We build loading cells for machine tools and need a two-axis rack and pinion gantry that carries workpieces along a row of stations and lowers them into place. We add the motors, controller, cable chains and gripper ourselves.

1. Volume: 150 gantries a year, all alike, each on its own stands.
2. Payload: 30 kg, gripper included.
3. Drive force: 400 N along the beam and 900 N peak upright.
4. Speed: at least 1.8 m/s along the beam and 1.0 m/s upright.
5. Our servo motors run at 3,000 rpm: 750 W for the level axis, 1 kW with a 5 N m brake for the upright one. Both have NEMA 34 faces (pilot 73 mm, holes 69.6 mm square, shaft 14 mm).
6. Travel between working limits: at least 1,200 mm level and 300 mm upright with a bare tool face. On taller stands, the same moving unit must give 600 mm upright.
7. Each station must repeat within ±0.2 mm. We can adjust the stations' positions when we install them.
8. Room: 2.5 m long and 0.8 m deep without motors, and 2.0 m high with the tool raised on the standard stands.
9. Mass: 300 kg at most, without motors.
10. Floor anchors stand up to 20 mm above the feet. The tool face must never strike them, and our grippers differ in length.
11. If the controller loses its position at set-up speed, 0.5 m/s, the loaded machine must stop undamaged at every end.
12. Our grippers need six M8 threads on 190 x 126 mm, two 8 mm dowel holes 190 mm apart and a 40 mm centring bore. Their hoses come down from above.
13. Sensors for home and both ends of each axis: 24 V, NPN, with one eight-pin M12 socket on each moving unit.
14. Duty: two shifts indoors, in dust and light oil mist. Grease and oil must be renewed from outside, without dismantling.

# The design

## What hangs and what pushes

I allow 28 kg for the upright ram and its fittings. With the 30 kg payload, 58 kg hangs on the upright drive: 58 x 9.81 = 569 N. The 900 N peak leaves (900 - 569) / 58 = 5.7 m/s² upward.

The carriage adds 29 kg and the motors about 7 kg, so 94 kg moves along the beam. 400 N gives 4.3 m/s². Reaching 1.8 m/s takes 0.38 m, which leaves room to brake within 1,200 mm.

## Layout

A carriage runs along a level beam on two stands. The ram slides through a box on the carriage, and both gearboxes ride there, so no motor hangs on the ram.

| Choice | Taken | Alternative | Why it loses |
|---|---|---|---|
| Beam | extruded aluminium channel, 206 x 72 mm | welded steel box | stiffer in twist, but the rail and rack seats need welded pads and heavy milling over 2 m |
| Ram | extruded aluminium, 96 mm square, 13 kg | same section in steel, 39 kg | 84 kg would hang and take 824 N of the 900 N |
| Ram rails | one on each side, seats 91 mm apart | both on the back | 20 mm rails on a 96 mm face stand at most 76 mm apart, a shorter lever against a twisting tool |
| Lower stop | block clamped in a T-slot | fixed stop at the ram's head | the flange would reach the floor before the stop acted |

## A beam that twists a little

The load hangs ahead of the beam. Without motors, 87 kg acts about 0.21 m from the channel's shear centre, just behind its back wall: 180 N m. At mid-span each half carries 90 N m over 825 mm. With an estimated torsion constant of 2.0e6 mm⁴, the twist is 90,000 x 825 / (26,000 x 2.0e6) = 1.4 mrad. The flange, 690 mm below, swings back about 1.0 mm at mid-span. The shift repeats under the same load, so each station is set to suit it. The payload causes a third of it, so an empty gripper hangs up to 0.3 mm off a loaded one. That is the price of the shallow section.

The stands are 200 mm square tubes with 8 mm walls. Each beam seat is milled after welding, because weld shrinkage would otherwise twist the beam.

## The ram's length follows from its stroke

The box with its buffers takes 326 mm. The foot cleats take 55 mm and the stop block 45 mm. A 1,210 mm ram therefore leaves 784 mm of stroke, the whole of which is usable on taller stands.

Three blocks a side spread over 210 mm between their centres. With the ram fully down on tall stands, braking along the beam at 4.3 m/s² puts about 180 N m on them, with the payload's centre at the flange: 180 / 0.21 = 860 N on an outer block, even if one side takes it all. The direct braking force and the pinion's push add some 200 N. Size 20 blocks are rated above 10 kN. On the beam, the overhang puts 94 x 9.81 x 0.15 / (2 x 0.14) = 490 N on a block on average, and about 700 N on the two nearest the ram; weight and braking roughly double that.

Rails on opposite sides can squeeze their blocks. So only the left side plate is dowelled; the right one settles where its blocks put it and is tightened last.

## Two pinions, two ratios

| | Level | Upright |
|---|---|---|
| Pinion, travel per turn | 30 teeth, 200 mm | 36 teeth, 240 mm |
| Reducer | 5:1 | 10:1 |
| Speed at 3,000 rpm | 2.0 m/s | 1.2 m/s |
| Pinion torque | 400 N x 31.8 mm = 12.7 N m | 900 N x 38.2 mm = 34.4 N m |
| Motor torque, before losses | 2.5 N m, 2.4 rated | 3.4 N m, 3.2 rated |
| Reducer's front bearing | about 2.0 kN | about 3.9 kN |

Both peaks lie just above the motors' rated torque, so they are for acceleration only. Holding the ram takes 2.2 N m at the motor, against the 5 N m brake. At 5:1 it would take 4.3 N m, more than the motor gives continuously. At 10:1 the level axis would reach only 1.0 m/s.

The front bearings are 6006, with about 13 kN dynamic rating. The upright reducer is ordered for 35 N m peak output, since its pinion takes 34.4 N m. An emergency stop on the brake can put 5 x 10 = 50 N m on it, so its maker must confirm an emergency rating above that.

Each gearbox sits on a slotted mount over a window, so its pinion enters clear of the rack and then moves into mesh. A screw draws the level one down; the upright one is pushed over by hand.

## Keeping the flange off the anchors

The flange passes over the base plates. As set, the stop block meets its buffers with the flange 37 mm above them. After 12 mm of squeeze 25 mm remains, 5 mm over the tallest anchor. A stop block set 4 mm higher on the ram would leave just 1 mm, too little for a welded stand.

For a gripper, the stop moves down the ram by the gripper's length. Two M10 screws at 45 N m clamp it with about 50 kN; at a friction of 0.15 on two faces it slips at 15 kN.

On the beam, the slide plate covers only 8 mm of each 28 mm buffer. Steel strikers on its ends reach in round the rails to cover more.

## Materials and processes

| Pieces | Material | Process | What it asks of the shape |
|---|---|---|---|
| Beam, ram | 6063-T6 | own extrusions, sawn, milled | constant section; stock on the seats; about 310 and 180 m a year |
| Box plates, slide plate, end plates, mounts, adjuster bar, cleats, cap, flange, oiler blocks | 6061-T6 | milled from plate, anodised | flat forms, no tooling at 150 a year |
| Stands | S235 | laser-cut plates, sawn tube, welded, painted | 2 mm of stock on the beam's seats |
| Strikers | S235 | laser, zinc | flat outline, countersunk screws |
| Stop block, stop nut, switch dogs | S235 | sawn bar, zinc | plain blocks |
| Pinions | 16MnCr5 | turned, broached, hobbed, hardened, bore ground | hub smaller than the tooth root |
| Pinion washers | C45 | turned, blackened | plain disc |
| Shims | stainless 304 | laser | flat strip |
| Sensor brackets, vane | DC01 | laser, bent, zinc | one bend each |

Rails, blocks, hardened racks, gearboxes, buffers, sensors and lubricators are bought.

## Leads, hoses and grease

Three inductive sensors on the carriage read steel dogs in the beam, and a fourth reads the stop block. Three slotted sensors ride on the ram. Their leads run up inside it, beside the tool's hoses. Carriage and ram each have a distributor with one M12 socket, so no sensor lead crosses a moving joint.

Felt pinions oil both racks from cartridges that a socket wrench reaches. All ten guide blocks have grease nipples within reach, some through drilled ways or tubes.

## Assembly and service

1. Weld the stands, mill their seats, paint and anchor them.
2. Fit the dogs to the beam and screw it to the stands. Add rack, rails and blocks, then the end plates.
3. Screw on the slide plate with its sensors and oiler.
4. Build ram and box on the bench and run the ram through its stroke before tightening the right side. Hoist the unit onto two dowels and prop the ram.
5. Fit the gearboxes, set the tooth play and screw in the oil cartridges.

The flange is dowelled to the ram, so it returns to its place. The ram must be propped before its motor comes off, because nothing else holds it. Whoever changes a gripper also works under a ram that hangs on one brake. Before either job, the stop block must be slid down onto its buffers and clamped at 45 N m, and stay there until the motor holds the ram again: it slips only at 15 kN, and the loaded ram weighs 569 N. Afterwards the stop must be set back for the gripper in use; that needs a setting gauge, which isn't in the model yet.

## Check against the brief

| Need | Verdict |
|---|---|
| 150 a year | met by these processes; not costed |
| 30 kg payload | met on drive force and guide load; to be proved by a load test |
| 400 N, 900 N | met for acceleration, not as continuous forces |
| 1.8 and 1.0 m/s | met: 2.0 and 1.2 m/s |
| Motor faces and brake | met: NEMA 34; holding takes 2.2 of 5 N m |
| Level travel 1,200 mm | met: 1,337 mm between limits |
| Upright travel 300 and 600 mm | met: about 360 mm, and 710 mm on stands 350 mm taller |
| Repeat ±0.2 mm | not shown: tooth and gearbox play add up to about 0.13 mm on the level axis, and the beam's swing between empty and loaded takes up to ±0.17 mm across it, or ±0.26 mm on stands 350 mm taller, even with stations set midway; a beam stiffer in twist must be worked out |
| Room | met: 2,230 x 715 mm, about 1,735 mm high with the ram raised |
| 300 kg | met: estimated 250 to 260 kg |
| Clear of anchors, varied grippers | to be tested: 5 mm is left if the buffers yield no more than 12 mm and the stop is set for the gripper |
| Stops at 0.5 m/s | to be tested at all four ends |
| Tool face, hoses | met: six M8 on 190 x 126 mm, 8 mm dowel holes 190 mm apart, 40 mm bores in flange and cap |
| Sensors and sockets | met: seven 24 V NPN sensors, one eight-pin M12 socket on each unit; the upright axis homes on its upper limit |
| Two shifts, dust, oil mist | to be tested; if the ram's slotted sensors go blind, they must become inductive |
| Grease and oil from outside | met; the nipple that faces the level gearbox needs an angled nozzle, which must still be added to the parts |

Weak spots: on the standard stands, every millimetre of gripper costs a millimetre of stroke. The motors, and a lower flange on taller stands, increase the beam's 1.0 mm shift. The level limits switch 106 mm or more before the buffers, enough to brake from about 0.9 m/s; above that the controller's own limits must act first. The upper buffers won't catch a ram that falls through its whole stroke, so the motor brake must. If that brake fails, nothing does: this stays open until the buyer says whether a second brake or a fence will guard people.

design.py (build123d, millimetres) builds the pieces and their assembly, and ends with product, the parts list, where each made piece names the folder of its shop programs. Its other words: bodies: what moves as one, the first standing still; joins: how the copies of a body hold; joints: a tree, each at 0 in the pose drawn; after: joints that move first; holds_by: the pair that keeps a setting, or hand, or load; stops: copies that meet at the end of a range; couples: gears, screws, belts and cables; cables: drawn only; order: each copy with the way it comes from, and how far; show: about six seconds of the product at work; stands: false if it is held, hung or bolted down; mounted: what a wall, door or bench holds; part_of: the larger machine; in_place: wound, tied or threaded where it sits; carries: the load of its use; yearly: how many are made in a year; spec: the ratings, loads, sizes and flows of such a product; drives: what moves each axis; tools: tool points with their payload. Part 1 of 3:

FILE: design.py
"""Two-axis rack and pinion gantry, as sold: without motors, cable chains or gripper."""
import math
from collections import namedtuple
from functools import cache

from build123d import *


# ---------------------------------------------------------------- holes
Metric = namedtuple("Metric", "pitch clear counterbore head key")
METRIC = {3: Metric(0.5, 3.4, 6.5, 5.5, 2.5), 4: Metric(0.7, 4.5, 8, 7, 3), 5: Metric(0.8, 5.5, 9.5, 8.5, 4),
          6: Metric(1, 6.6, 11, 10, 5), 8: Metric(1.25, 9, 14, 13, 6), 10: Metric(1.5, 11, 18, 16, 8),
          12: Metric(1.75, 13.5, 20, 18, 10), 16: Metric(2, 17.5, 26, 24, 14)}
LEAD_IN = 0.5
DOWEL_D = 6
DOWEL_SLOT_PLAY, DOWEL_SLOT_TRAVEL = 0.02, 2  # 6 F8 wide
EAST, WEST, BACK, FRONT, UP, DOWN = (1, 0, 0), (-1, 0, 0), (0, 1, 0), (0, -1, 0), (0, 0, 1), (0, 0, -1)

# A pattern of like holes: "way" points out of the face that they start in, "points" are their mouths.
Holes = namedtuple("Holes", "name kind way points d depth through pitch head sink", defaults=(0, 0, 0))


def tapped(name, way, points, m, depth, through=False, pitch=None):
    return Holes(name, "tap", way, points, m, depth, through, pitch or METRIC[m].pitch)


def counterbored(name, way, points, m, depth, sink, head=None):
    return Holes(name, "counterbore", way, points, METRIC[m].clear, depth, True, 0, head or METRIC[m].counterbore, sink)


def countersunk(name, way, points, m, depth):
    return Holes(name, "countersink", way, points, METRIC[m].clear, depth, True, 0, 2.24 * m + 0.4, 0.2)


def drilled(name, way, points, d, depth, through=True):
    return Holes(name, "drill", way, points, d, depth, through)


def chamfered(name, way, points, d, depth, edge):
    return Holes(name, "countersink", way, points, d, depth, True, 0, d + 2 * edge)


def reamed(name, way, points, depth, through=False, d=DOWEL_D):
    return Holes(name, "ream", way, points, d, depth, through)


def hole_and_slot(name, way, points, depth):
    """The seats for a pair of dowels: a reamed hole locates, and a slot that points at it only stops turning. A slot's points are its two centres."""
    hole, middle = map(Vector, points)
    ends = [tuple(middle + (middle - hole).normalized() * travel) for travel in both(DOWEL_SLOT_TRAVEL / 2)]
    return [reamed(name, way, points[:1], depth), Holes(name, "slot", way, ends, DOWEL_D + DOWEL_SLOT_PLAY, depth, False)]


def core_d(holes):
    """The stock drill that goes before the tap."""
    return round(holes.d - holes.pitch + 0.01, 1)


def drill_depth(holes):
    """A blind thread is drilled three pitches deeper."""
    return holes.depth + (0 if holes.through else 3 * holes.pitch)


def seats(holes, lift=0):
    """Where the screws of a pattern bear."""
    return [Location(Plane(p, z_dir=holes.way)) * Pos(0, 0, lift - holes.sink) for p in holes.points]


def cut_dowel_slot(h):
    first, last = map(Vector, h.points)
    mouth = Plane((first + last) / 2, last - first, h.way)
    for wide, depth, taper in ((h.d, h.depth, 0), (h.d + 2 * LEAD_IN, LEAD_IN, 45)):
        with BuildSketch(mouth) as outline:
            SlotCenterToCenter(DOWEL_SLOT_TRAVEL, wide)
        extrude(outline.sketch, amount=-depth, taper=taper, mode=Mode.SUBTRACT)


def cut_holes(*patterns):
    """Hole features in the part that is being built."""
    for h in patterns:
        if h.kind == "slot":
            cut_dowel_slot(h)
            continue
        with Locations(*seats(h, h.sink)):
            if h.kind == "counterbore":
                CounterBoreHole(h.d / 2, h.head / 2, h.sink, h.depth)
            elif h.kind == "countersink":
                CounterSinkHole(h.d / 2, h.head / 2, h.depth, 90)
            elif h.kind == "ream":
                CounterSinkHole(h.d / 2, h.d / 2 + LEAD_IN, h.depth, 90)
            elif h.kind == "tap" and not h.through:
                CounterBoreHole(core_d(h) / 2, h.d / 2, h.depth, drill_depth(h))
            else:
                Hole(h.d / 2, h.depth)


def row(count, pitch, middle=0):
    return [middle + (k - (count - 1) / 2) * pitch for k in range(count)]


def both(*sizes):
    return [way * size for size in sizes for way in (-1, 1)]


def grid(xs, ys, zs):
    """Rows of points, run to and fro."""
    return [(x, y, z) for j, (y, z) in enumerate((y, z) for y in ys for z in zs) for x in (xs if j % 2 == 0 else xs[::-1])]


def polar(r, angles, z):
    return [(r * math.cos(math.radians(a)), r * math.sin(math.radians(a)), z) for a in angles]


# ---------------------------------------------------------------- bought guides, racks and gearboxes
RAIL_W, RAIL_H, RAIL_PITCH, RAIL_HOLE_D, RAIL_SINK = 20, 15.5, 60, 6, 8.5  # profile rail EG 20
BLOCK_L, BLOCK_BODY_L, BLOCK_W, BLOCK_H, BLOCK_LIFT, BLOCK_HOLES, BLOCK_PLAY = 69, 48, 42, 28, 6, 32, 0.04  # EGH20CA
BLOCK_THREADS = tapped("carrier", UP, grid(row(2, BLOCK_HOLES), row(2, BLOCK_HOLES), [BLOCK_H]), 5, 7)
BLOCK_GRIP = 10.5  # plate under the heads of the block screws
GREASE_M, GREASE_PITCH, GREASE_THREAD_L, NIPPLE_FLATS, NIPPLE_H = 6, 0.75, 5, 7, 3  # funnel nipple DIN 3405
END_PORT_Z, TOP_PORT_X, PORT_SEAL_BORE, PORT_SEAL_CORD, PORT_SEAL_ROOM = 22, 29, 4.5, 1.5, 1.2  # a block's two grease ports
ELBOW_D, ELBOW_L, ELBOW_SOCKET, GREASE_TUBE_D, GREASE_TUBE_BORE, GREASE_TUBE_R = 10, 16, 9, 4, 2.5, 12
ELBOW_Z = BLOCK_H - END_PORT_Z + 0.5


def grease_ports(way, points, depth=GREASE_THREAD_L + 1.5, through=False):
    return tapped("grease", way, points, GREASE_M, depth, through, GREASE_PITCH)


BLOCK_PORT = grease_ports(EAST, [(BLOCK_L / 2, 0, END_PORT_Z)])

# Every sensor's lead ends in an M8 plug (IEC 61076-2-104), and each distributor has one M12 socket (IEC 61076-2-101)
DIST_L, DIST_SIDE, DIST_SCREWS_X, DIST_SOCKET_X, DIST_PORT_X = 110, 18, 98, -32, row(4, 16, 12)
PLUG_M, PLUG_PITCH, PLUG_THREAD_L, SENSOR_PLUG_D, SENSOR_PLUG_L, LEAD_D = 8, 1, 6, 10, 28, 3
DIST_PORTS = tapped("sensor plug", UP, grid(DIST_PORT_X, [0], [DIST_SIDE]), PLUG_M, PLUG_THREAD_L + 1.5, pitch=PLUG_PITCH)
DIST_FACE_SCREWS = drilled("face", UP, grid(row(2, DIST_SCREWS_X), [0], [DIST_SIDE]), METRIC[4].clear, DIST_SIDE)
DIST_SIDE_SCREWS = drilled("side", FRONT, grid(row(2, DIST_SCREWS_X), [-DIST_SIDE / 2], [DIST_SIDE / 2]), METRIC[4].clear, DIST_SIDE)

MODULE, PRESSURE_ANGLE, HELIX, BACKLASH = 2, 20, 19.528, 0.08  # catalogue helix, 19 deg 31 min 42 s
TOOTH_PITCH = math.pi * MODULE / math.cos(math.radians(HELIX))
TOOTH_SLANT = math.tan(math.radians(HELIX))
FLANK_ANGLE = math.atan(math.tan(math.radians(PRESSURE_ANGLE)) / math.cos(math.radians(HELIX)))
X_RACK_L, Z_RACK_L, RACK_SIDE, RACK_HOLE_PITCH, RACK_HOLE_D, RACK_HOLE_UP, RACK_DOWEL_IN = 2000, 1000, 24, 125, 7, 8, 31.7
RACK_LINE = RACK_SIDE - MODULE
X_TEETH, Z_TEETH, FELT_TEETH = 30, 36, 18


def rack_screw_x(length, start=0):
    return row(length // RACK_HOLE_PITCH, RACK_HOLE_PITCH, start + length / 2)


def rack_dowel_x(length, start=0):
    return [start + RACK_DOWEL_IN, start + length - RACK_DOWEL_IN]


def rack_screws(length):
    return counterbored("rack", UP, grid(rack_screw_x(length), [RACK_HOLE_UP], [RACK_SIDE]), 6, RACK_SIDE, 7)._replace(d=RACK_HOLE_D)


def rack_dowels(length):
    return reamed("rack dowel", UP, grid(rack_dowel_x(length), [RACK_HOLE_UP], [RACK_SIDE]), RACK_SIDE, True)


def pitch_r(teeth):
    return teeth * TOOTH_PITCH / (2 * math.pi)


GEARBOX_SIDE, GEARBOX_FLANGE_T, PILOT_D, PILOT_L, GEARBOX_PCD = 90, 10, 80, 10, 100  # size 90 output face
RING_FROM, RING_TO, STAGE_FROM, STAGE_TO = 44, 72, 48, 66
ADAPTER_SIDE, MOTOR_PILOT_D, MOTOR_HOLES, MOTOR_SHAFT_D = 88, 73, 69.6, 14  # NEMA 34
SHAFT_D, COLLAR_D, COLLAR_L, SEAT_L, KEY_W, KEY_L, KEY_SINK, KEYWAY_TO = 22, 30, 12, 36, 6, 28, 3.5, 13.8  # DIN 6885 key
PLANET_PIN_D, PLANET_BORE_D, PLANET_ANGLES, UNIT_PLAY = 10, 14, (0, 120, 240), 0.04
Stage = namedtuple("Stage", "module sun planet ring")
X_STAGE, Z_STAGE = Stage(0.8, 24, 36, 96), Stage(0.7, 12, 48, 108)  # 5:1 and 10:1
X_GEARBOX_L, X_ADAPTER_T, X_ADAPTER_BORE, Z_GEARBOX_L, Z_ADAPTER_T = 108, 10, 60, 114, 6
GEARBOX_BOLTS = drilled("gearbox", UP, polar(GEARBOX_PCD / 2, (45, 135, 225, 315), GEARBOX_FLANGE_T), METRIC[6].clear, GEARBOX_FLANGE_T)
ADAPTER_SCREWS = counterbored("adapter", UP, polar(38, (35, 125, 215, 305), X_GEARBOX_L), 5, X_ADAPTER_T, 5.5)

PINION_W, HUB_D, HUB_R, RECESS_D, RECESS_R, KEYWAY_R, PINION_CHAMFER = 25, 40, 1, 32, 0.8, 0.5, 0.5
PINION_BORE_L = SEAT_L + 1  # longer than the shaft, so that the end screw clamps the hub
WASHER_D, WASHER_T = 30, 4

# ---------------------------------------------------------------- columns
BASE_SIDE, BASE_T, BASE_HOLES, ANCHOR_D, DRAIN_D = 500, 15, 460, 16, 20
TUBE_SIDE, TUBE_WALL, TUBE_R, TUBE_L = 200, 8, 20, 602
GUSSET_W, GUSSET_H, GUSSET_T, GUSSET_LAND, GUSSET_SNIPE = 72, 135, 15, 12, 10
TOP_W, TOP_FRONT, TOP_BACK, TOP_T, TOP_HOLE_IN = 270, 107, 163, 20, 15
COLUMN_X, COLUMN_Y = 865, 83
PLATE_CORNER_R, PLATE_EDGE = 3, 0.5  # the free corners and edges of the steel plates are broken for hands and paint
WELD_STOCK = 2  # milled off the beam's seats on top plate and saddle after welding
DECK_Z = BASE_T + TUBE_L + TOP_T
COLUMN_H = DECK_Z - WELD_STOCK
ANCHOR_HOLES = chamfered("anchor", UP, grid(row(2, BASE_HOLES), row(2, BASE_HOLES), [BASE_T]), ANCHOR_D, BASE_T, PLATE_EDGE)
JACKING_HOLES = tapped("jacking", UP, polar(BASE_HOLES / 2, (0, 90, 180, 270), BASE_T), 16, BASE_T, True)
TOP_HOLES = tapped("fixture", UP, grid(both(TOP_W / 2 - TOP_HOLE_IN), [TOP_HOLE_IN - TOP_FRONT, TOP_BACK - TOP_HOLE_IN], [TOP_T]), 10, TOP_T, True)

# ---------------------------------------------------------------- beam; y = 0 is the plane of the rail seats
BEAM_L, BEAM_H, BEAM_BACK, FLOOR_Y, CHANNEL_H = 2046, 206, 60, 42, 112
LIP_Y, LIP_T, SHELF_Y, SHOULDER_H, SEAT_W, RACK_SEAT_W = -12, 6, 6, 3, 21, 26
RAIL_GAUGE, X_RAIL_L, X_RAIL_HOLES = 140, 2000, 34
MOUNT_PITCH, MOUNT_COUNT, MOUNT_GAUGE = 150, 14, 178
RAIL_WALL, CHAMBER_R = 13, 2
GROOVE_Y, GROOVE_W, GROOVE_DEPTH = 45, 8, 4  # along the top and the underside
BEAM_CHAMBERS = [(RAIL_WALL, 44, 64, 78), (22, 38, 84, 94), (47, 55, 3, 36)]  # y from, to, z from, to
BEAM_Z = COLUMN_H + BEAM_H / 2
X_RACK_FROM, X_RACK_Z = -X_RACK_L / 2, -CHANNEL_H / 2
END_SCREW_YZ = [(14, -93), (52, -93), (52, -44), (52, 44), (52, 93), (14, 93)]
MOUNT_HOLES = counterbored("mounting", FRONT, grid(row(MOUNT_COUNT, MOUNT_PITCH), [SHELF_Y], row(2, MOUNT_GAUGE)), 8, BEAM_BACK - SHELF_Y, 40)  # heads bear on the solid back wall
BEAM_RACK_HOLES = tapped("rack", FRONT, grid(rack_screw_x(X_RACK_L, X_RACK_FROM), [FLOOR_Y], [X_RACK_Z + RACK_HOLE_UP]), 6, 15)
BEAM_HOLES = [
    MOUNT_HOLES, BEAM_RACK_HOLES,
    tapped("rail", FRONT, grid(row(X_RAIL_HOLES, RAIL_PITCH), [0], row(2, RAIL_GAUGE)), 5, RAIL_WALL, True),
    reamed("rack dowel", FRONT, grid(rack_dowel_x(X_RACK_L, X_RACK_FROM), [FLOOR_Y], [X_RACK_Z + RACK_HOLE_UP]), 12)]
BEAM_END_HOLES = [tapped("end plate", way, [(way[0] * BEAM_L / 2, y, z) for y, z in END_SCREW_YZ], 5, 14) for way in (WEST, EAST)]
PLUG_L, PLUG_GRIP = 5, 0.5

SADDLE_W, SADDLE_H, SADDLE_T, SADDLE_RIBS = 180, 202, 20 - WELD_STOCK, 90
SADDLE_X = (MOUNT_COUNT - 2) * MOUNT_PITCH / 2
SADDLE_HOLES = tapped("beam", UP, grid(row(2, MOUNT_PITCH), row(2, MOUNT_GAUGE, BEAM_Z - DECK_Z), [SADDLE_T]), 8, SADDLE_T, True)
TOP_SEAT_BACK = BEAM_BACK - COLUMN_Y

END_T, END_FRONT = 10, 36
X_BUFFER_D, X_BUFFER_L, X_BUFFER_FOOT, X_BUFFER_Y, X_BUFFER_GAUGE = 28, 22, 6, -22, 120
DOG_L, DOG_W, DOG_T, DOG_X, DOG_SCREWS_X, DOG_PLAY = 170, 30, 6, 933, 130, 0.5  # the limits switch 106 and 131 before the buffers
DOG_Z = (CHANNEL_H - DOG_T) / 2 - DOG_PLAY
END_SCREWS = counterbored("beam", UP, [(-y, z, END_T) for y, z in END_SCREW_YZ], 5, END_T, 5.5)
END_BUFFER_HOLES = tapped("buffer", UP, grid([-X_BUFFER_Y], row(2, X_BUFFER_GAUGE), [END_T]), 6, END_T, True)
END_HOLES = [END_SCREWS, END_BUFFER_HOLES, tapped("cover", UP, grid([14], both(96), [END_T]), 4, END_T, True)]
END_NOTCHES = [[(-GROOVE_Y, way * (BEAM_H / 2 + out)) for out in (0, GROOVE_W)] for way in (-1, 1)]
# A dog stands on edge on the channel's floor, under the upper wall, and is screwed near both ends from the beam's back
DOG_HOLES = tapped("beam", DOWN, grid(row(2, DOG_SCREWS_X), [0], [0]), 3, 8)
DOG_SCREWS = countersunk("dog", BACK, grid([x for middle in both(DOG_X) for x in row(2, DOG_SCREWS_X, middle)], [BEAM_BACK], [DOG_Z]), 3, BEAM_BACK - FLOOR_Y)

# ---------------------------------------------------------------- ram
RAM_SIDE, RAM_L, RAM_WALL, RAM_CORNER, RAM_RAIL_WALL, RAM_EDGE_R = 96, 1210, 6, 22, 12, 1
RAM_SEAT_DEPTH, RAM_RACK_SEAT_DEPTH, Z_RAIL_L, Z_RAIL_HOLES = 2.5, 2, 1100, 19
Z_RACK_FROM, Z_RACK_BACK, Z_RACK_SEAT_W = 152, 46, RACK_SIDE + 1
RAM_Y, RAM_Z = -139, 78
RAM_SEAT_X, RAM_RACK_Y = RAM_SIDE / 2 - RAM_SEAT_DEPTH, RAM_RACK_SEAT_DEPTH - RAM_SIDE / 2
CLEAT_H, CLEAT_SCREW_Y, FOOT_CLEAT_T, LEFT_CLEAT_T, RIGHT_CLEAT_T, CLEAT_GRIP = 55, 30, 40, 15, 45, 20
FORK_Y, FORK_W, FORK_H, FORK_SLOT, FORK_BASE_T, FORK_SCREW_X, FORK_BASE_X = -32, 13.6, 17, 5, 5, (-6, 9), (-9, 17)
FORKS = [(224, -1, 60), (983, -1, 30), (1005, 1, 40)]  # height on the ram, the way its lead leaves, distance to the lead's hole
BUSH_D, BUSH_GRIP, BUSH_BORE = SENSOR_PLUG_D + 1, 0.4, 7  # a lead's plug passes the hole, and the slit bush goes in after it
STOP_X, STOP_W, STOP_SIDE, STOP_SCREWS_Z, STOP_NUT_W, STOP_NUT_T = 14, 68, 45, 24, 20, 10  # the lower stop, clamped in a T-slot in the ram's back
T_NECK, T_LIP, T_WIDE, T_DEEP = METRIC[10].clear, 5, STOP_NUT_W + 1, 17
STOP_SCREWS = drilled("clamp", UP, grid([0], row(2, STOP_SCREWS_Z, STOP_SIDE / 2), [STOP_SIDE]), METRIC[10].clear, STOP_SIDE)
STOP_THREADS = tapped("clamp", UP, grid([0], row(2, STOP_SCREWS_Z, STOP_SIDE / 2), [STOP_NUT_T]), 10, STOP_NUT_T, True)
RAM_END_X, RAM_END_Y = 37, 35  # the flange's dowels and two of its screws, in the solid corners
RAM_END_DOWELS = reamed("flange dowel", DOWN, [(way * RAM_END_X, way * RAM_END_Y, 0) for way in (-1, 1)], 11)
RAM_END_THREADS = tapped("flange", DOWN, [(way * RAM_END_X, -way * RAM_END_Y, 0) for way in (-1, 1)], 8, 16)
RAM_HOSE_HOLE = chamfered("hose", FRONT, [(-8, -RAM_SIDE / 2, 70)], 24, RAM_WALL, 1)
RAM_LEAD_HOLES = drilled("sensor lead", WEST, [(-RAM_SIDE / 2, FORK_Y, z + way * far) for z, way, far in FORKS], BUSH_D, RAM_CORNER)
RAM_FORK_HOLES = tapped("sensor", WEST, [(-RAM_SIDE / 2, FORK_Y, z + way * x) for z, way, _ in FORKS for x in FORK_SCREW_X], 3, 7)
RAM_HOLES = [
    *[tapped("rail", way, grid([way[0] * RAM_SEAT_X], [0], row(Z_RAIL_HOLES, RAIL_PITCH, RAM_L / 2)), 5, RAM_RAIL_WALL - RAM_SEAT_DEPTH, True) for way in (WEST, EAST)],
    tapped("cleat", WEST, grid([-RAM_SIDE / 2], both(CLEAT_SCREW_Y), row(2, RAM_L - CLEAT_H, RAM_L / 2)), 8, RAM_CORNER, True),
    tapped("front cleat", EAST, grid([RAM_SIDE / 2], [-CLEAT_SCREW_Y], row(2, RAM_L - CLEAT_H, RAM_L / 2)), 8, RAM_CORNER, True),
    tapped("rear cleat", EAST, grid([RAM_SIDE / 2], [CLEAT_SCREW_Y], row(2, RAM_L - CLEAT_H, RAM_L / 2)), 8, 17),
    tapped("rack", FRONT, grid([Z_RACK_BACK - RACK_HOLE_UP], [RAM_RACK_Y], rack_screw_x(Z_RACK_L, Z_RACK_FROM)), 6, 15),
    reamed("rack dowel", FRONT, grid([Z_RACK_BACK - RACK_HOLE_UP], [RAM_RACK_Y], rack_dowel_x(Z_RACK_L, Z_RACK_FROM)), 12),
    tapped("hose clip", FRONT, grid(both(31), [-RAM_SIDE / 2], [CLEAT_H / 2]), 5, 7),
    RAM_HOSE_HOLE, RAM_LEAD_HOLES, RAM_FORK_HOLES, RAM_END_DOWELS, RAM_END_THREADS]

FLANGE_W, FLANGE_D, FLANGE_T, FLANGE_BORE, FLANGE_SCREW_Y, TOOL_HOLES_X, TOOL_HOLES_Y = 210, 150, 20, 40, 38, 190, 126
FLANGE_CORNER_R = 1  # for the hand that changes the tool
CAP_T, CAP_SCREW_Y, CAP_OVERHANG = 15, 14, 12
CAP_BORE, CAP_DIST_X, CAP_DIST_Z = 40, 45, 10
CAP_RIGHT = RAM_SIDE / 2 + RIGHT_CLEAT_T + CAP_OVERHANG
FOOT_CLEAT_X = (RAM_SIDE + FOOT_CLEAT_T) / 2
FLANGE_SCREWS = counterbored("cleat", DOWN, grid(both(FOOT_CLEAT_X), both(FLANGE_SCREW_Y), [0]), 8, FLANGE_T, 9)
FLANGE_RAM_SCREWS = counterbored("ram", DOWN, RAM_END_THREADS.points, 8, FLANGE_T, 9)
FLANGE_DOWELS = hole_and_slot("ram dowel", UP, [(x, y, FLANGE_T) for x, y, _ in RAM_END_DOWELS.points], 11)
FLANGE_HOLES = [FLANGE_SCREWS, FLANGE_RAM_SCREWS, *FLANGE_DOWELS,
                tapped("tool", DOWN, grid(row(3, TOOL_HOLES_X / 2), row(2, TOOL_HOLES_Y), [0]), 8, FLANGE_T, True),
                reamed("tool dowel", DOWN, grid(row(2, TOOL_HOLES_X), [0], [0]), 12, d=8)]
CAP_SCREWS = counterbored("cleat", UP, grid([-(RAM_SIDE + LEFT_CLEAT_T) / 2, (RAM_SIDE + RIGHT_CLEAT_T) / 2], both(CAP_SCREW_Y), [CAP_T]), 6, CAP_T, 7)
CAP_HOLES = [CAP_SCREWS, tapped("chain bracket", UP, grid([CAP_RIGHT - 2 * CAP_OVERHANG], both(32), [CAP_T]), 6, CAP_T, True),
             tapped("distributor", BACK, grid(row(2, DIST_SCREWS_X, CAP_DIST_X), [RAM_SIDE / 2], [CAP_DIST_Z]), 4, 8.5)]


def cleat_screws(thick):
    """A cleat lies on the ram with z = 0; its face y = 0 bears the flange or the cap."""
    return counterbored("ram", UP, grid(both(CLEAT_SCREW_Y), [CLEAT_H / 2], [thick]), 8, thick, max(thick - CLEAT_GRIP, 9))


def head_cleat_holes(thick):
    return [cleat_screws(thick), tapped("cap", FRONT, grid(both(CAP_SCREW_Y), [0], [thick / 2]), 6, 14)]


FOOT_CLEAT_HOLES = [cleat_screws(FOOT_CLEAT_T), tapped("flange", FRONT, grid(both(FLANGE_SCREW_Y), [0], [FOOT_CLEAT_T / 2]), 8, 16)]

# ---------------------------------------------------------------- carriage; x = 0 is the ram's centre line
CARRIAGE_X = -240
SLIDE_LEFT, SLIDE_RIGHT, SLIDE_H, SLIDE_DROP, SLIDE_STEP_R, SLIDE_T = 126, 302, 220, 14, 10, 20  # left and right over the strikers
STRIKER_T, STRIKER_PLAY, STRIKER_R, STRIKER_SCREW_Y = 6, 1, 3, (-80, -40, 40, 80)
SLIDE_ENDS = (STRIKER_T - SLIDE_LEFT, SLIDE_RIGHT - STRIKER_T)
X_BLOCK_X = (-76, 252)
BACK_SIDE, BACK_T, BOX_DOWN = 280, 20, 20
BACK_SCREW_X, BACK_SCREW_Y, BACK_DOWEL_XY = 110, row(3, 100, 10), [(-110, -40), (110, 60)]
SIDE_D, SIDE_T, SHIM_T, Z_BLOCK_PITCH = 178, 18, 0.5, 105
FRONT_T, BOX_SCREW_Y, BOX_DOWEL_Y, FRONT_DOWEL_Y = 12, (-121, -30, 30, 121), (-75, 75), (-85, 85)
BOTTOM_W, BOTTOM_T, OPENING_W, OPENING_BACK, OPENING_FRONT, OPENING_R = 188, 15, 136, 52, 106, 10  # a socket wrench changes the oil cartridge through the opening
BOTTOM_SCREW_Y = (37, -73)
Z_BUFFER_D, Z_BUFFER_L, Z_BUFFER_FOOT, Z_BUFFER_SINK = 18, 18, 4, 12
STOP_BUFFER_D, STOP_BUFFER_L, STOP_BUFFER_FOOT, STOP_BUFFER_PITCH = 20, 25, 7, 24
FLOOR_STOP = -6  # with the buffers' 12 of stroke, the flange stays clear of anchors that stand 20 above the base plates
MOUNT_T, SLOT_W, WINDOW_D, WINDOW_TRAVEL = 10, METRIC[8].clear, 83, (-2, 6)
X_MOUNT_W, X_MOUNT_H, X_SLOT_X, X_SLOT_Y, X_SLOT_TRAVEL, X_GEARBOX_X = 124, 172, 96, 144, 6, 224
Z_MOUNT_W, Z_MOUNT_H, Z_SLOT_X, Z_SLOT_Y, Z_SLOT_TRAVEL, Z_SCREW_OFF, Z_GEARBOX_Y = 120, 168, 70, 140, 16, 6, 50
BAR_L, BAR_H, BAR_T, BAR_SCREWS_X = 96, 14, 12, 72
OILER_W, OILER_BACK, OILER_FRONT, OILER_SCREWS_X, X_OILER_PORT_Z, Z_OILER_PORT_Z, OILER_GRIP, OIL_WAY_D = 56, 13, 19, 36, 20, 14, 14, 4
FELT_W, FELT_COLLAR, AXLE_D, CARTRIDGE_D, CARTRIDGE_L, X_FELT_X, Z_FELT_Y = 18, 6, 12, 22, 90, 105, -42
CARTRIDGE_FLATS, CARTRIDGE_HEX_L, EXTENSION_L = 13, 8, 115  # the extension brings the X cartridge out to the slide plate's edge
PROX_X, PROX_L, PROX_W, PROX_T, PROX_GAP, PROX_SCREWS, PROX_TIP_Y = (-105, -79, 280), 28, 12, 7.5, 2, (4, 12), 28
BRACKET_W, BRACKET_T, BRACKET_R, BRACKET_FOOT, BRACKET_SCREW_X, BRACKET_SCREW_DOWN, BRACKET_TRAVEL = 24, 3, 2, 26, 11, 17, 3
CLIP_X, CLIP_W, CLIP_BORE, CLIP_T, CLIP_SCREW_DOWN = (-20, 75), 8, 7, 1.2, 10
RISER_X, RISER_CLIP_Y, SLIDE_DIST_X, SLIDE_DIST_BACK = 135, 92, 70, 8  # the leads rise to a distributor on the plate's top edge
VANE_L, VANE_T, VANE_R, VANE_FOOT, VANE_H, VANE_SCREW_IN, VANE_SCREWS_Y = 70, 1.5, 1.5, 18, 16, 11, 24
CHAIN_X, CORNER_HOLE_X, CORNER_HOLE_Y = 151, 289, 101
SIDE_PORT_X, SIDE_ACCESSORY_X, SIDE_HOLE_PITCH = 37, 157, 100
GREASE_WAY_D, GREASE_HOLE_D = 5, 3

BOX_Z = BEAM_Z - BOX_DOWN
BACK_Y = -BLOCK_H - SLIDE_T
SIDE_Y = BACK_Y - BACK_T
FRONT_Y = SIDE_Y - SIDE_D
SIDE_IN = RAM_SEAT_X + BLOCK_H + SHIM_T
SIDE_MID, BOX_W = SIDE_IN + SIDE_T / 2, 2 * (SIDE_IN + SIDE_T)
SIDE_RAM = SIDE_Y - RAM_Y
BOTTOM_Z, BOX_TOP = BOX_Z - BACK_SIDE / 2 - BOTTOM_T, BOX_Z + BACK_SIDE / 2
X_GEARBOX_Y = X_RACK_Z + RACK_LINE + pitch_r(X_TEETH)
Z_GEARBOX_X = Z_RACK_BACK - RACK_LINE - pitch_r(Z_TEETH)
X_FELT_Y = X_RACK_Z + RACK_LINE + pitch_r(FELT_TEETH)
Z_FELT_X = Z_RACK_BACK - RACK_LINE - pitch_r(FELT_TEETH)
X_PINION_LIFT, Z_PINION_LIFT, X_FELT_LIFT, Z_FELT_LIFT = 2, 4, 5, 7  # above the rack's seat
X_REACH = FLOOR_Y - X_PINION_LIFT - (BACK_Y - MOUNT_T)
Z_REACH = RAM_Y + RAM_RACK_Y - Z_PINION_LIFT - (FRONT_Y - FRONT_T - MOUNT_T)
X_PINION_L, Z_PINION_L = X_REACH - COLLAR_L, Z_REACH - COLLAR_L
X_OILER_H = FLOOR_Y - X_FELT_LIFT - FELT_W - FELT_COLLAR + BLOCK_H
Z_OILER_H = RAM_Y + RAM_RACK_Y - Z_FELT_LIFT - FELT_W - FELT_COLLAR - FRONT_Y
BAR_Y = (BAR_H - SLIDE_H) / 2
BRACKET_Z = DOG_Z - DOG_T / 2 - PROX_GAP - PROX_T
BRACKET_L = BLOCK_H + PROX_TIP_Y
PROX_FROM, PROX_LEAD_Z = BRACKET_L - PROX_L, BRACKET_Z + PROX_T / 2
VANE_X = SIDE_RAM - FORK_Y - VANE_T / 2
STOP_BRACKET_X = STOP_X + STOP_W / 2 + PROX_GAP + PROX_T
STOP_Z = BOX_TOP + STOP_BUFFER_L - FLOOR_STOP - RAM_Z
X_PORT_X = [x + way * TOP_PORT_X for x, way in zip(X_BLOCK_X, (1, -1))]


def block_holes(xs, ys, z):
    return [p for y in ys for x in xs for p in grid(row(2, BLOCK_HOLES, x), row(2, BLOCK_HOLES, y), [z])]


X_BLOCK_SCREWS = counterbored("guide block", UP, block_holes(X_BLOCK_X, row(2, RAIL_GAUGE), SLIDE_T), 5, SLIDE_T, SLIDE_T - BLOCK_GRIP)
X_MOUNT_HOLES = tapped("gearbox mount", UP, grid(row(2, X_SLOT_X, X_GEARBOX_X), row(2, X_SLOT_Y, X_GEARBOX_Y), [SLIDE_T]), 8, SLIDE_T, True)
SLIDE_DOWELS = reamed("box dowel", UP, [(x, y - BOX_DOWN, SLIDE_T) for x, y in BACK_DOWEL_XY], 11)
SLIDE_BRACKET_HOLES = tapped("sensor bracket", DOWN, grid([x for mid in PROX_X for x in row(2, BRACKET_SCREW_X, mid)], [BRACKET_Z - BRACKET_SCREW_DOWN], [0]), 4, 10)
SLIDE_CLIP_HOLES = tapped("cable clip", DOWN, [*grid(CLIP_X, [PROX_LEAD_Z - CLIP_SCREW_DOWN], [0]), (RISER_X - CLIP_SCREW_DOWN, RISER_CLIP_Y, 0)], 4, 11)
SLIDE_STRIKER_HOLES = [tapped("striker", way, grid([x], STRIKER_SCREW_Y, [SLIDE_T / 2]), 6, 12) for x, way in zip(SLIDE_ENDS, (WEST, EAST))]
# Each X block is greased from the plate's nearest edge, through a drilled way and the block's top port
SLIDE_NIPPLE_HOLES = [grease_ports(BACK, grid(X_PORT_X, [SLIDE_H / 2], [SLIDE_T / 2])),
                      *[grease_ports(FRONT, [(x, -SLIDE_H / 2 - drop, SLIDE_T / 2)]) for x, drop in zip(X_PORT_X, (SLIDE_DROP, 0))]]
SLIDE_GREASE_WAYS = [drilled("grease way", h.way, h.points, GREASE_WAY_D, abs(h.points[0][1]) - RAIL_GAUGE / 2 + GREASE_HOLE_D, False) for h in SLIDE_NIPPLE_HOLES]
SLIDE_EDGE_HOLES = [*SLIDE_STRIKER_HOLES, *SLIDE_NIPPLE_HOLES, *SLIDE_GREASE_WAYS,
                    tapped("distributor", BACK, grid(row(2, DIST_SCREWS_X, SLIDE_DIST_X), [SLIDE_H / 2], [SLIDE_DIST_BACK]), 4, 8.5)]
SLIDE_HOLES = [
    X_BLOCK_SCREWS, X_MOUNT_HOLES, SLIDE_DOWELS, SLIDE_BRACKET_HOLES, SLIDE_CLIP_HOLES,
    drilled("grease", DOWN, grid(X_PORT_X, row(2, RAIL_GAUGE), [0]), GREASE_HOLE_D, SLIDE_T / 2, False),
    tapped("cover", UP, grid([CORNER_HOLE_X], both(CORNER_HOLE_Y), [SLIDE_T]), 5, 10),
    tapped("box", UP, grid(both(BACK_SCREW_X), [y - BOX_DOWN for y in BACK_SCREW_Y], [SLIDE_T]), 8, SLIDE_T, True),
    tapped("adjuster bar", UP, grid(row(2, BAR_SCREWS_X, X_GEARBOX_X), [BAR_Y], [SLIDE_T]), 5, 12),
    tapped("chain bracket", UP, grid([CHAIN_X], row(3, 88), [SLIDE_T]), 8, SLIDE_T, True),
    tapped("oiler", DOWN, grid([X_FELT_X], row(2, OILER_SCREWS_X, X_FELT_Y), [0]), 4, 8)]

# A striker lies on the slide plate's end; its two ears reach in round the rails and cover the buffers
EAR_IN, EAR_OUT = [X_BUFFER_GAUGE / 2 + way * (X_BUFFER_D / 2 + STRIKER_PLAY) for way in (-1, 1)]
EAR_TIP, EAR_RAIL, EAR_STEP = X_BUFFER_Y + X_BUFFER_D / 2 + STRIKER_PLAY - BACK_Y, -RAIL_H - STRIKER_PLAY - BACK_Y, (RAIL_GAUGE - RAIL_W) / 2 - STRIKER_PLAY
STRIKER_HALF = [(0, SLIDE_H / 2, 0), (SLIDE_T, SLIDE_H / 2, 0), (SLIDE_T, EAR_OUT, STRIKER_R), (EAR_RAIL, EAR_OUT, 0), (EAR_RAIL, EAR_STEP, STRIKER_PLAY),
                (EAR_TIP, EAR_STEP, 0), (EAR_TIP, EAR_IN, 0), (SLIDE_T, EAR_IN, STRIKER_R)]
STRIKER_OUTLINE = STRIKER_HALF + [(x, -y, r) for x, y, r in STRIKER_HALF[::-1]]
STRIKER_SCREWS = countersunk("slide plate", UP, grid([SLIDE_T / 2], STRIKER_SCREW_Y, [STRIKER_T]), 6, STRIKER_T)

BACK_SCREWS = counterbored("slide plate", UP, grid(both(BACK_SCREW_X), BACK_SCREW_Y, [BACK_T]), 8, BACK_T, 9, 15)
BACK_BOX_SCREWS = counterbored("side plate", DOWN, grid(both(SIDE_MID), BOX_SCREW_Y, [0]), 8, BACK_T, 9, 15)
# Only the left side plate is dowelled. The right one stands where its blocks put it, within the play of its screws, and is tightened last.
BACK_DOWELS = hole_and_slot("side plate dowel", UP, grid([-SIDE_MID], BOX_DOWEL_Y, [BACK_T]), 11)
BACK_BUFFER_HOLES = tapped("stop buffer", BACK, grid(row(3, STOP_BUFFER_PITCH, STOP_X), [BACK_SIDE / 2], [BACK_T / 2]), 6, 15)
BACK_HOLES = [BACK_SCREWS, BACK_BOX_SCREWS, *BACK_DOWELS, BACK_BUFFER_HOLES, *hole_and_slot("slide plate dowel", DOWN, [(x, y, 0) for x, y in BACK_DOWEL_XY], 11),
              tapped("sensor bracket", BACK, grid([STOP_BRACKET_X + BRACKET_SCREW_DOWN], [BACK_SIDE / 2], row(2, BRACKET_SCREW_X, BACK_T / 2)), 4, 8)]

Z_BLOCK_SCREWS = counterbored("guide block", UP, block_holes([SIDE_RAM], row(3, Z_BLOCK_PITCH), SIDE_T), 5, SIDE_T, SIDE_T + SHIM_T - BLOCK_GRIP)
SIDE_VANE_HOLES = tapped("vane", DOWN, grid([VANE_X + VANE_SCREW_IN], row(2, VANE_SCREWS_Y), [0]), 4, 10)
SIDE_BACK_DOWELS = reamed("back plate dowel", WEST, grid([0], BOX_DOWEL_Y, [SIDE_T / 2]), 11)
SIDE_FRONT_DOWELS = reamed("front plate dowel", EAST, grid([SIDE_D], FRONT_DOWEL_Y, [SIDE_T / 2]), 13)
SIDE_HOLES = [  # alike above and below, so that one plate serves left and right
    Z_BLOCK_SCREWS, SIDE_VANE_HOLES, SIDE_BACK_DOWELS, SIDE_FRONT_DOWELS,
    grease_ports(UP, grid([SIDE_PORT_X], row(3, SIDE_HOLE_PITCH), [SIDE_T]), SIDE_T, True),
    tapped("accessory", UP, grid([SIDE_ACCESSORY_X], row(3, SIDE_HOLE_PITCH), [SIDE_T]), 6, SIDE_T, True),
    tapped("back plate", WEST, grid([0], BOX_SCREW_Y, [SIDE_T / 2]), 8, 17),
    tapped("front plate", EAST, grid([SIDE_D], BOX_SCREW_Y, [SIDE_T / 2]), 8, 19),
    *[tapped("bottom plate and buffer", way, grid(sorted(SIDE_RAM - y for y in (0, *BOTTOM_SCREW_Y)), [way[1] * BACK_SIDE / 2], [SIDE_T / 2]), 6, 15) for way in (FRONT, BACK)]]
SHIM_HOLES = block_holes([0], row(3, Z_BLOCK_PITCH), 0)
SHIM_L = 2 * Z_BLOCK_PITCH + BLOCK_BODY_L

FRONT_SCREWS = counterbored("side plate", UP, grid(both(SIDE_MID), BOX_SCREW_Y, [FRONT_T]), 8, FRONT_T, 8.2)
Z_MOUNT_HOLES = tapped("gearbox mount", UP, grid(row(2, Z_SLOT_X, Z_GEARBOX_X + Z_SCREW_OFF), row(2, Z_SLOT_Y, Z_GEARBOX_Y), [FRONT_T]), 8, FRONT_T, True)
FRONT_HOLES = [FRONT_SCREWS, Z_MOUNT_HOLES, tapped("oiler", DOWN, grid(row(2, OILER_SCREWS_X, Z_FELT_X), [Z_FELT_Y], [0]), 4, 7.5),
               *hole_and_slot("side plate dowel", DOWN, grid([-SIDE_MID], FRONT_DOWEL_Y, [0]), 8.5)]  # the dowels keep the Z mesh when the plate comes off

BOTTOM_BACK, BOTTOM_FRONT = BACK_Y - RAM_Y, RAM_Y - FRONT_Y + FRONT_T
BOTTOM_SCREWS = counterbored("side plate", DOWN, grid(both(SIDE_MID), BOTTOM_SCREW_Y, [0]), 6, BOTTOM_T, 7)
BOTTOM_BUFFERS = counterbored("buffer", DOWN, grid(both(SIDE_MID), [0], [0]), 6, BOTTOM_T, Z_BUFFER_SINK, Z_BUFFER_D + 0.5)
BOTTOM_HOLES = [BOTTOM_SCREWS, BOTTOM_BUFFERS]

MOUNT_SCREWS = countersunk("gearbox", DOWN, [(x, y, 0) for x, y, _ in GEARBOX_BOLTS.points], 6, MOUNT_T)
DRAW_HOLE = tapped("draw screw", FRONT, [(0, -X_MOUNT_H / 2, MOUNT_T / 2)], 5, 14)
BAR_SCREWS = counterbored("slide plate", UP, grid(row(2, BAR_SCREWS_X), [0], [BAR_T]), 5, BAR_T, 5.5)
BAR_DRAW_SCREW = drilled("draw screw", FRONT, [(0, -BAR_H / 2, MOUNT_T / 2)], METRIC[5].clear, BAR_H)

BRACKET_SCREWS = drilled("slide plate", UP, grid(row(2, BRACKET_SCREW_X), [-BRACKET_SCREW_DOWN], [BRACKET_T]), METRIC[4].clear, BRACKET_T)
BRACKET_SLOTS = [[(x, y + travel) for travel in both(BRACKET_TRAVEL / 2)] for x, y, _ in BRACKET_SCREWS.points]  # they set the sensor's gap
BRACKET_THREADS = tapped("sensor", BACK, grid([0], [0], [PROX_FROM + s for s in PROX_SCREWS]), 3, BRACKET_T, True)
VANE_SCREWS = drilled("side plate", UP, grid([VANE_SCREW_IN], row(2, VANE_SCREWS_Y), [VANE_T]), METRIC[4].clear, VANE_T)


def oiler_holes(high, port):
    """Screws, the felt pinion's axle, the cartridge's port and the two oil ways that join them."""
    return [counterbored("plate", UP, grid(row(2, OILER_SCREWS_X), [0], [high]), 4, high, high - OILER_GRIP),
            tapped("axle", UP, [(0, 0, high)], 8, 10),
            drilled("oil way", UP, [(0, 0, high)], OIL_WAY_D, high - port + OIL_WAY_D, False),
            tapped("cartridge", FRONT, [(0, -OILER_FRONT, port)], 10, 8, pitch=1),
            drilled("oil way", FRONT, [(0, -OILER_FRONT, port)], OIL_WAY_D, OILER_FRONT + OIL_WAY_D, False)]


# ---------------------------------------------------------------- strokes, from buffer to buffer
X_RANGE = (X_BUFFER_L - BEAM_L / 2 + SLIDE_LEFT - CARRIAGE_X, BEAM_L / 2 - X_BUFFER_L - SLIDE_RIGHT - CARRIAGE_X)
STOP_LIFT = RAM_L - STOP_SIDE - STOP_Z  # from its setting for a level floor up to the cap
Z_RANGE = (FLOOR_STOP - STOP_LIFT, BOTTOM_Z + Z_BUFFER_SINK - Z_BUFFER_L - RAM_Z - CLEAT_H)
STOP_RANGE = (FLOOR_STOP - Z_RANGE[1], STOP_LIFT)

STANDING = (Align.CENTER, Align.CENTER, Align.MIN)
CORNER = (Align.MIN, Align.MIN)


# ================================================================ made pieces: columns
def make_base_plate():
    with BuildPart() as plate:
        with BuildSketch():
            RectangleRounded(BASE_SIDE, BASE_SIDE, PLATE_CORNER_R)
            Circle(DRAIN_D / 2, mode=Mode.SUBTRACT)  # vents the tube while it is welded
        extrude(amount=BASE_T)
        chamfer(plate.faces().sort_by(Axis.Z)[-1].outer_wire().edges(), PLATE_EDGE)
        cut_holes(ANCHOR_HOLES, JACKING_HOLES)
    return plate.part


def make_column_tube():
    with BuildPart() as tube:
        with BuildSketch():
            RectangleRounded(TUBE_SIDE, TUBE_SIDE, TUBE_R)
            RectangleRounded(TUBE_SIDE - 2 * TUBE_WALL, TUBE_SIDE - 2 * TUBE_WALL, TUBE_R - TUBE_WALL, mode=Mode.SUBTRACT)
        extrude(amount=TUBE_L)
    return tube.part


GUSSET_OUTLINE = [(GUSSET_SNIPE, 0), (GUSSET_W, 0), (GUSSET_W, GUSSET_LAND), (GUSSET_LAND, GUSSET_H), (0, GUSSET_H), (0, GUSSET_SNIPE)]


def make_gusset():
    with BuildPart() as gusset:
        with BuildSketch():
            Polygon(*GUSSET_OUTLINE, align=None)
        extrude(amount=GUSSET_T)
    return gusset.part


def make_top_plate():
    with BuildPart() as plate:
        with BuildSketch(), Locations((-TOP_W / 2, -TOP_FRONT)):
            RectangleRounded(TOP_W, TOP_FRONT + TOP_BACK, PLATE_CORNER_R, align=CORNER)
        extrude(amount=TOP_T)
        chamfer(plate.edges().filter_by(Plane.XY), PLATE_EDGE)
        with BuildSketch(Plane.XY.offset(TOP_T)), Locations((-TOP_W / 2, -TOP_FRONT)):
            Rectangle(TOP_W, TOP_FRONT + TOP_SEAT_BACK, align=CORNER)
        extrude(amount=-WELD_STOCK, mode=Mode.SUBTRACT)  # the beam's seat
        seat = plate.faces().filter_by(Plane.XY).sort_by(Axis.Z)[1]
        chamfer(seat.edges().sort_by(Axis.Y)[:-1], PLATE_EDGE)
        cut_holes(TOP_HOLES)
    return plate.part


def make_saddle_plate():
    with BuildPart() as plate:
        with BuildSketch() as outline:
            Rectangle(SADDLE_W, SADDLE_H, align=(Align.CENTER, Align.MIN))
            fillet(outline.vertices().group_by(Axis.Y)[-1], PLATE_CORNER_R)
        extrude(amount=SADDLE_T)
        chamfer(plate.edges().filter_by(Plane.XY).filter_by(lambda e: e.center().Y > PLATE_EDGE), PLATE_EDGE)  # the welded foot stays square
        cut_holes(SADDLE_HOLES)
    return plate.part


# ================================================================ made pieces: beam
def beam_section(stock=0):
    """The extrusion in (y, z); stock lies on the rail seats, the rack seat and their shoulders."""
    inner, rail, outer = CHANNEL_H / 2, (RAIL_GAUGE - RAIL_W) / 2, BEAM_H / 2
    half = [(FLOOR_Y, 0), (BEAM_BACK, 0), (BEAM_BACK, outer), (LIP_Y, outer), (LIP_Y, outer - LIP_T), (SHELF_Y, outer - LIP_T),
            (SHELF_Y, rail + SEAT_W), (-stock, rail + SEAT_W), (-stock, rail + stock), (-SHOULDER_H, rail + stock), (-SHOULDER_H, inner), (FLOOR_Y, inner)]
    with BuildSketch() as section:
        Polygon(*half, align=None)
        fillet([v for v in section.vertices() if v.Y == outer], 1)
        for y0, y1, z0, z1 in BEAM_CHAMBERS:
            with Locations((y0, z0)):
                RectangleRounded(y1 - y0, z1 - z0, CHAMBER_R, align=CORNER, mode=Mode.SUBTRACT)
        with Locations((GROOVE_Y, outer)):
            RectangleRounded(GROOVE_W, 2 * GROOVE_DEPTH, CHAMBER_R, mode=Mode.SUBTRACT)
        mirror(about=Plane.XZ)
        if stock:
            with Locations((FLOOR_Y - stock, X_RACK_Z)):
                Rectangle(stock, RACK_SEAT_W, align=CORNER)
            with Locations((-SHOULDER_H, X_RACK_Z)):
                Rectangle(SHOULDER_H + FLOOR_Y, stock, align=CORNER)
    return section.sketch


def make_beam():
    section = Plane.YZ * beam_section()
    with BuildPart() as beam:
        extrude(section, amount=BEAM_L / 2, both=True)
        cut_holes(*BEAM_HOLES, *BEAM_END_HOLES, DOG_SCREWS)
    return beam.part


def make_end_plate():
    with BuildPart() as plate:
        with BuildSketch():
            with Locations((-BEAM_BACK, -BEAM_H / 2)):
                Rectangle(BEAM_BACK + END_FRONT, BEAM_H, align=CORNER)
            for ends in END_NOTCHES:
                slot(ends, GROOVE_W)
        extrude(amount=END_T)
        cut_holes(*END_HOLES)
    return plate.part


def make_switch_dog():
    with BuildPart() as dog:
        Box(DOG_L, DOG_T, DOG_W, align=STANDING)
        cut_holes(DOG_HOLES)
    return dog.part

# ================================================================ made pieces: carriage
SLIDE_OUTLINE = [(SLIDE_ENDS[0], -SLIDE_H / 2 - SLIDE_DROP), (SLIDE_LEFT, -SLIDE_H / 2 - SLIDE_DROP), (SLIDE_LEFT, -SLIDE_H / 2),
                 (SLIDE_ENDS[1], -SLIDE_H / 2), (SLIDE_ENDS[1], SLIDE_H / 2), (SLIDE_ENDS[0], SLIDE_H / 2)]
# The windows let a pinion enter clear of its rack, and then move into mesh.
X_WINDOW = [(X_GEARBOX_X, X_GEARBOX_Y + travel) for travel in WINDOW_TRAVEL]
Z_WINDOW = [(Z_GEARBOX_X - travel, Z_GEARBOX_Y) for travel in WINDOW_TRAVEL]
X_SLOTS = [[(x, y + travel) for travel in both(X_SLOT_TRAVEL / 2)] for x, y, _ in grid(row(2, X_SLOT_X), row(2, X_SLOT_Y), [0])]
Z_SLOTS = [[(x + travel, y) for travel in both(Z_SLOT_TRAVEL / 2)] for x, y, _ in grid(row(2, Z_SLOT_X), row(2, Z_SLOT_Y), [0])]


def slot(ends, wide):
    """Cuts a slot in the sketch that is being drawn."""
    SlotCenterPoint((Vector(ends[0]) + Vector(ends[1])) / 2, ends[1], wide, mode=Mode.SUBTRACT)


def make_slide_plate():
    with BuildPart() as plate:
        with BuildSketch() as outline:
            Polygon(*SLIDE_OUTLINE, align=None)
            fillet(outline.vertices().sort_by_distance(SLIDE_OUTLINE[2])[0], SLIDE_STEP_R)
            slot(X_WINDOW, WINDOW_D)
        extrude(amount=SLIDE_T)
        cut_holes(*SLIDE_HOLES, *SLIDE_EDGE_HOLES)
    return plate.part


def make_striker():
    with BuildPart() as striker:
        with BuildSketch() as outline:
            Polygon(*[corner[:2] for corner in STRIKER_OUTLINE], align=None)
            for x, y, r in STRIKER_OUTLINE:
                if r:
                    fillet(outline.vertices().sort_by_distance((x, y))[0], r)
        extrude(amount=STRIKER_T)
        cut_holes(STRIKER_SCREWS)
    return striker.part


def make_back_plate():
    with BuildPart() as plate:
        Box(BACK_SIDE, BACK_SIDE, BACK_T, align=STANDING)
        cut_holes(*BACK_HOLES)
    return plate.part


def make_side_plate():
    with BuildPart() as plate:
        Box(SIDE_D, BACK_SIDE, SIDE_T, align=(Align.MIN, Align.CENTER, Align.MIN))
        cut_holes(*SIDE_HOLES)
    return plate.part


def make_front_plate():
    with BuildPart() as plate:
        with BuildSketch():
            Rectangle(BOX_W, BACK_SIDE)
            slot(Z_WINDOW, WINDOW_D)
        extrude(amount=FRONT_T)
        cut_holes(*FRONT_HOLES)
    return plate.part


def make_bottom_plate():
    with BuildPart() as plate:
        with BuildSketch():
            with Locations((-BOTTOM_W / 2, -BOTTOM_FRONT)):
                Rectangle(BOTTOM_W, BOTTOM_FRONT + BOTTOM_BACK, align=CORNER)
            with Locations((-OPENING_W / 2, -OPENING_FRONT)):
                RectangleRounded(OPENING_W, OPENING_FRONT + OPENING_BACK, OPENING_R, align=CORNER, mode=Mode.SUBTRACT)
        extrude(amount=BOTTOM_T)
        cut_holes(*BOTTOM_HOLES)
    return plate.part


def make_shim():
    with BuildPart() as shim:
        with BuildSketch():
            Rectangle(BLOCK_W, SHIM_L)
            with Locations(*SHIM_HOLES):
                Circle(METRIC[5].clear / 2, mode=Mode.SUBTRACT)
        extrude(amount=SHIM_T)
    return shim.part


def gearbox_mount(wide, high, slots, holes):
    with BuildPart() as mount:
        with BuildSketch():
            Rectangle(wide, high)
            for ends in slots:
                slot(ends, SLOT_W)
        extrude(amount=MOUNT_T)
        with Locations((0, 0, MOUNT_T)):
            CounterSinkHole(PILOT_D / 2, PILOT_D / 2 + LEAD_IN, MOUNT_T, 90)  # 80 H7 for the gearbox pilot
        cut_holes(*holes)
    return mount.part


def make_x_mount():
    return gearbox_mount(X_MOUNT_W, X_MOUNT_H, X_SLOTS, [MOUNT_SCREWS, DRAW_HOLE])


def make_z_mount():
    return gearbox_mount(Z_MOUNT_W, Z_MOUNT_H, Z_SLOTS, [MOUNT_SCREWS])


def make_adjuster_bar():
    with BuildPart() as bar:
        Box(BAR_L, BAR_H, BAR_T, align=STANDING)
        cut_holes(BAR_SCREWS, BAR_DRAW_SCREW)
    return bar.part


def oiler_block(high, port):
    with BuildPart() as block:
        with BuildSketch(), Locations((-OILER_W / 2, -OILER_FRONT)):
            Rectangle(OILER_W, OILER_FRONT + OILER_BACK, align=CORNER)
        extrude(amount=high)
        cut_holes(*oiler_holes(high, port))
    return block.part


def make_x_oiler_block():
    return oiler_block(X_OILER_H, X_OILER_PORT_Z)


def make_z_oiler_block():
    return oiler_block(Z_OILER_H, Z_OILER_PORT_Z)


def angle_section(foot, leg, thick, radius):
    """Bent sheet with its outer corner at the origin: the foot along +x, the leg along +y."""
    with BuildSketch() as section:
        Polygon((0, 0), (foot, 0), (foot, thick), (thick, thick), (thick, leg), (0, leg), align=None)
        fillet(section.vertices().sort_by_distance((thick, thick))[0], radius)
        fillet(section.vertices().sort_by_distance((0, 0))[0], radius + thick)
    return section.sketch


def make_sensor_bracket():
    section = Plane((0, 0, 0), FRONT, WEST) * angle_section(BRACKET_FOOT, BRACKET_L, BRACKET_T, BRACKET_R)
    with BuildPart() as bracket:
        extrude(section, amount=BRACKET_W / 2, both=True)
        with BuildSketch(), Locations(*[p[:2] for p in BRACKET_SCREWS.points]):
            SlotCenterToCenter(BRACKET_TRAVEL, BRACKET_SCREWS.d, rotation=90)
        extrude(amount=BRACKET_T, mode=Mode.SUBTRACT)
        cut_holes(BRACKET_THREADS)
    return bracket.part


def make_vane():
    section = Plane.XZ * angle_section(VANE_FOOT, VANE_H, VANE_T, VANE_R)
    with BuildPart() as vane:
        extrude(section, amount=VANE_L / 2, both=True)
        cut_holes(VANE_SCREWS)
    return vane.part


def helical_teeth(teeth, wide, backlash):
    """A left-handed involute wheel on z = 0, where one tooth points along +x."""
    r = pitch_r(teeth)
    base, root, tip = r * math.cos(FLANK_ANGLE), r - 1.25 * MODULE, r + MODULE

    def involute(angle):
        return math.tan(angle) - angle

    def flank(radius, side, middle):
        half = (TOOTH_PITCH / 2 - backlash) / (2 * r) + involute(FLANK_ANGLE) - involute(math.acos(min(base / radius, 1)))
        return radius * math.cos(middle + side * half), radius * math.sin(middle + side * half)

    radii, step = [root + (tip - root) * k / 8 for k in range(9)], 2 * math.pi / teeth
    with BuildSketch() as wheel:
        with BuildLine():
            for middle in (k * step for k in range(teeth)):
                Spline(*[flank(radius, -1, middle) for radius in radii])
                RadiusArc(flank(tip, -1, middle), flank(tip, 1, middle), -tip)
                Spline(*[flank(radius, 1, middle) for radius in radii[::-1]])
                RadiusArc(flank(root, 1, middle), flank(root, -1, middle + step), -root)
        make_face()
    return Solid.extrude_linear_with_rotation(wheel.face(), (0, 0, 0), (0, 0, wide), -math.degrees(wide * TOOTH_SLANT / r))


def pinion(teeth, length):
    """The long hub reaches from the gearbox's shaft to the rack."""
    wheel, recess = helical_teeth(teeth, PINION_W, BACKLASH), length - PINION_BORE_L
    with BuildPart() as part:
        add(wheel)
        with Locations((0, 0, PINION_W)):
            Cylinder(HUB_D / 2, length - PINION_W, align=STANDING)
        fillet(part.edges().filter_by(GeomType.CIRCLE).filter_by(lambda e: e.is_closed).sort_by(Axis.Z)[0], HUB_R)
        with Locations(Plane.XY.reverse()):
            CounterBoreHole(SHAFT_D / 2, RECESS_D / 2, recess, length)
        fillet(part.faces().filter_by(Plane.XY).filter_by_position(Axis.Z, recess, recess).face().outer_wire().edges(), RECESS_R)
        chamfer(part.edges().group_by(Axis.Z)[-1], PINION_CHAMFER)
        with BuildSketch():
            RectangleRounded(KEYWAY_TO, KEY_W, KEYWAY_R, align=(Align.MIN, Align.CENTER))
        extrude(amount=length, mode=Mode.SUBTRACT)
    return part.part


def make_x_pinion():
    return pinion(X_TEETH, X_PINION_L)


def make_z_pinion():
    return pinion(Z_TEETH, Z_PINION_L)


def make_pinion_washer():
    with BuildPart() as washer:
        Cylinder(WASHER_D / 2, WASHER_T, align=STANDING)
        chamfer(washer.edges().group_by(Axis.Z)[-1], LEAD_IN)
        Hole(METRIC[8].clear / 2)
    return washer.part
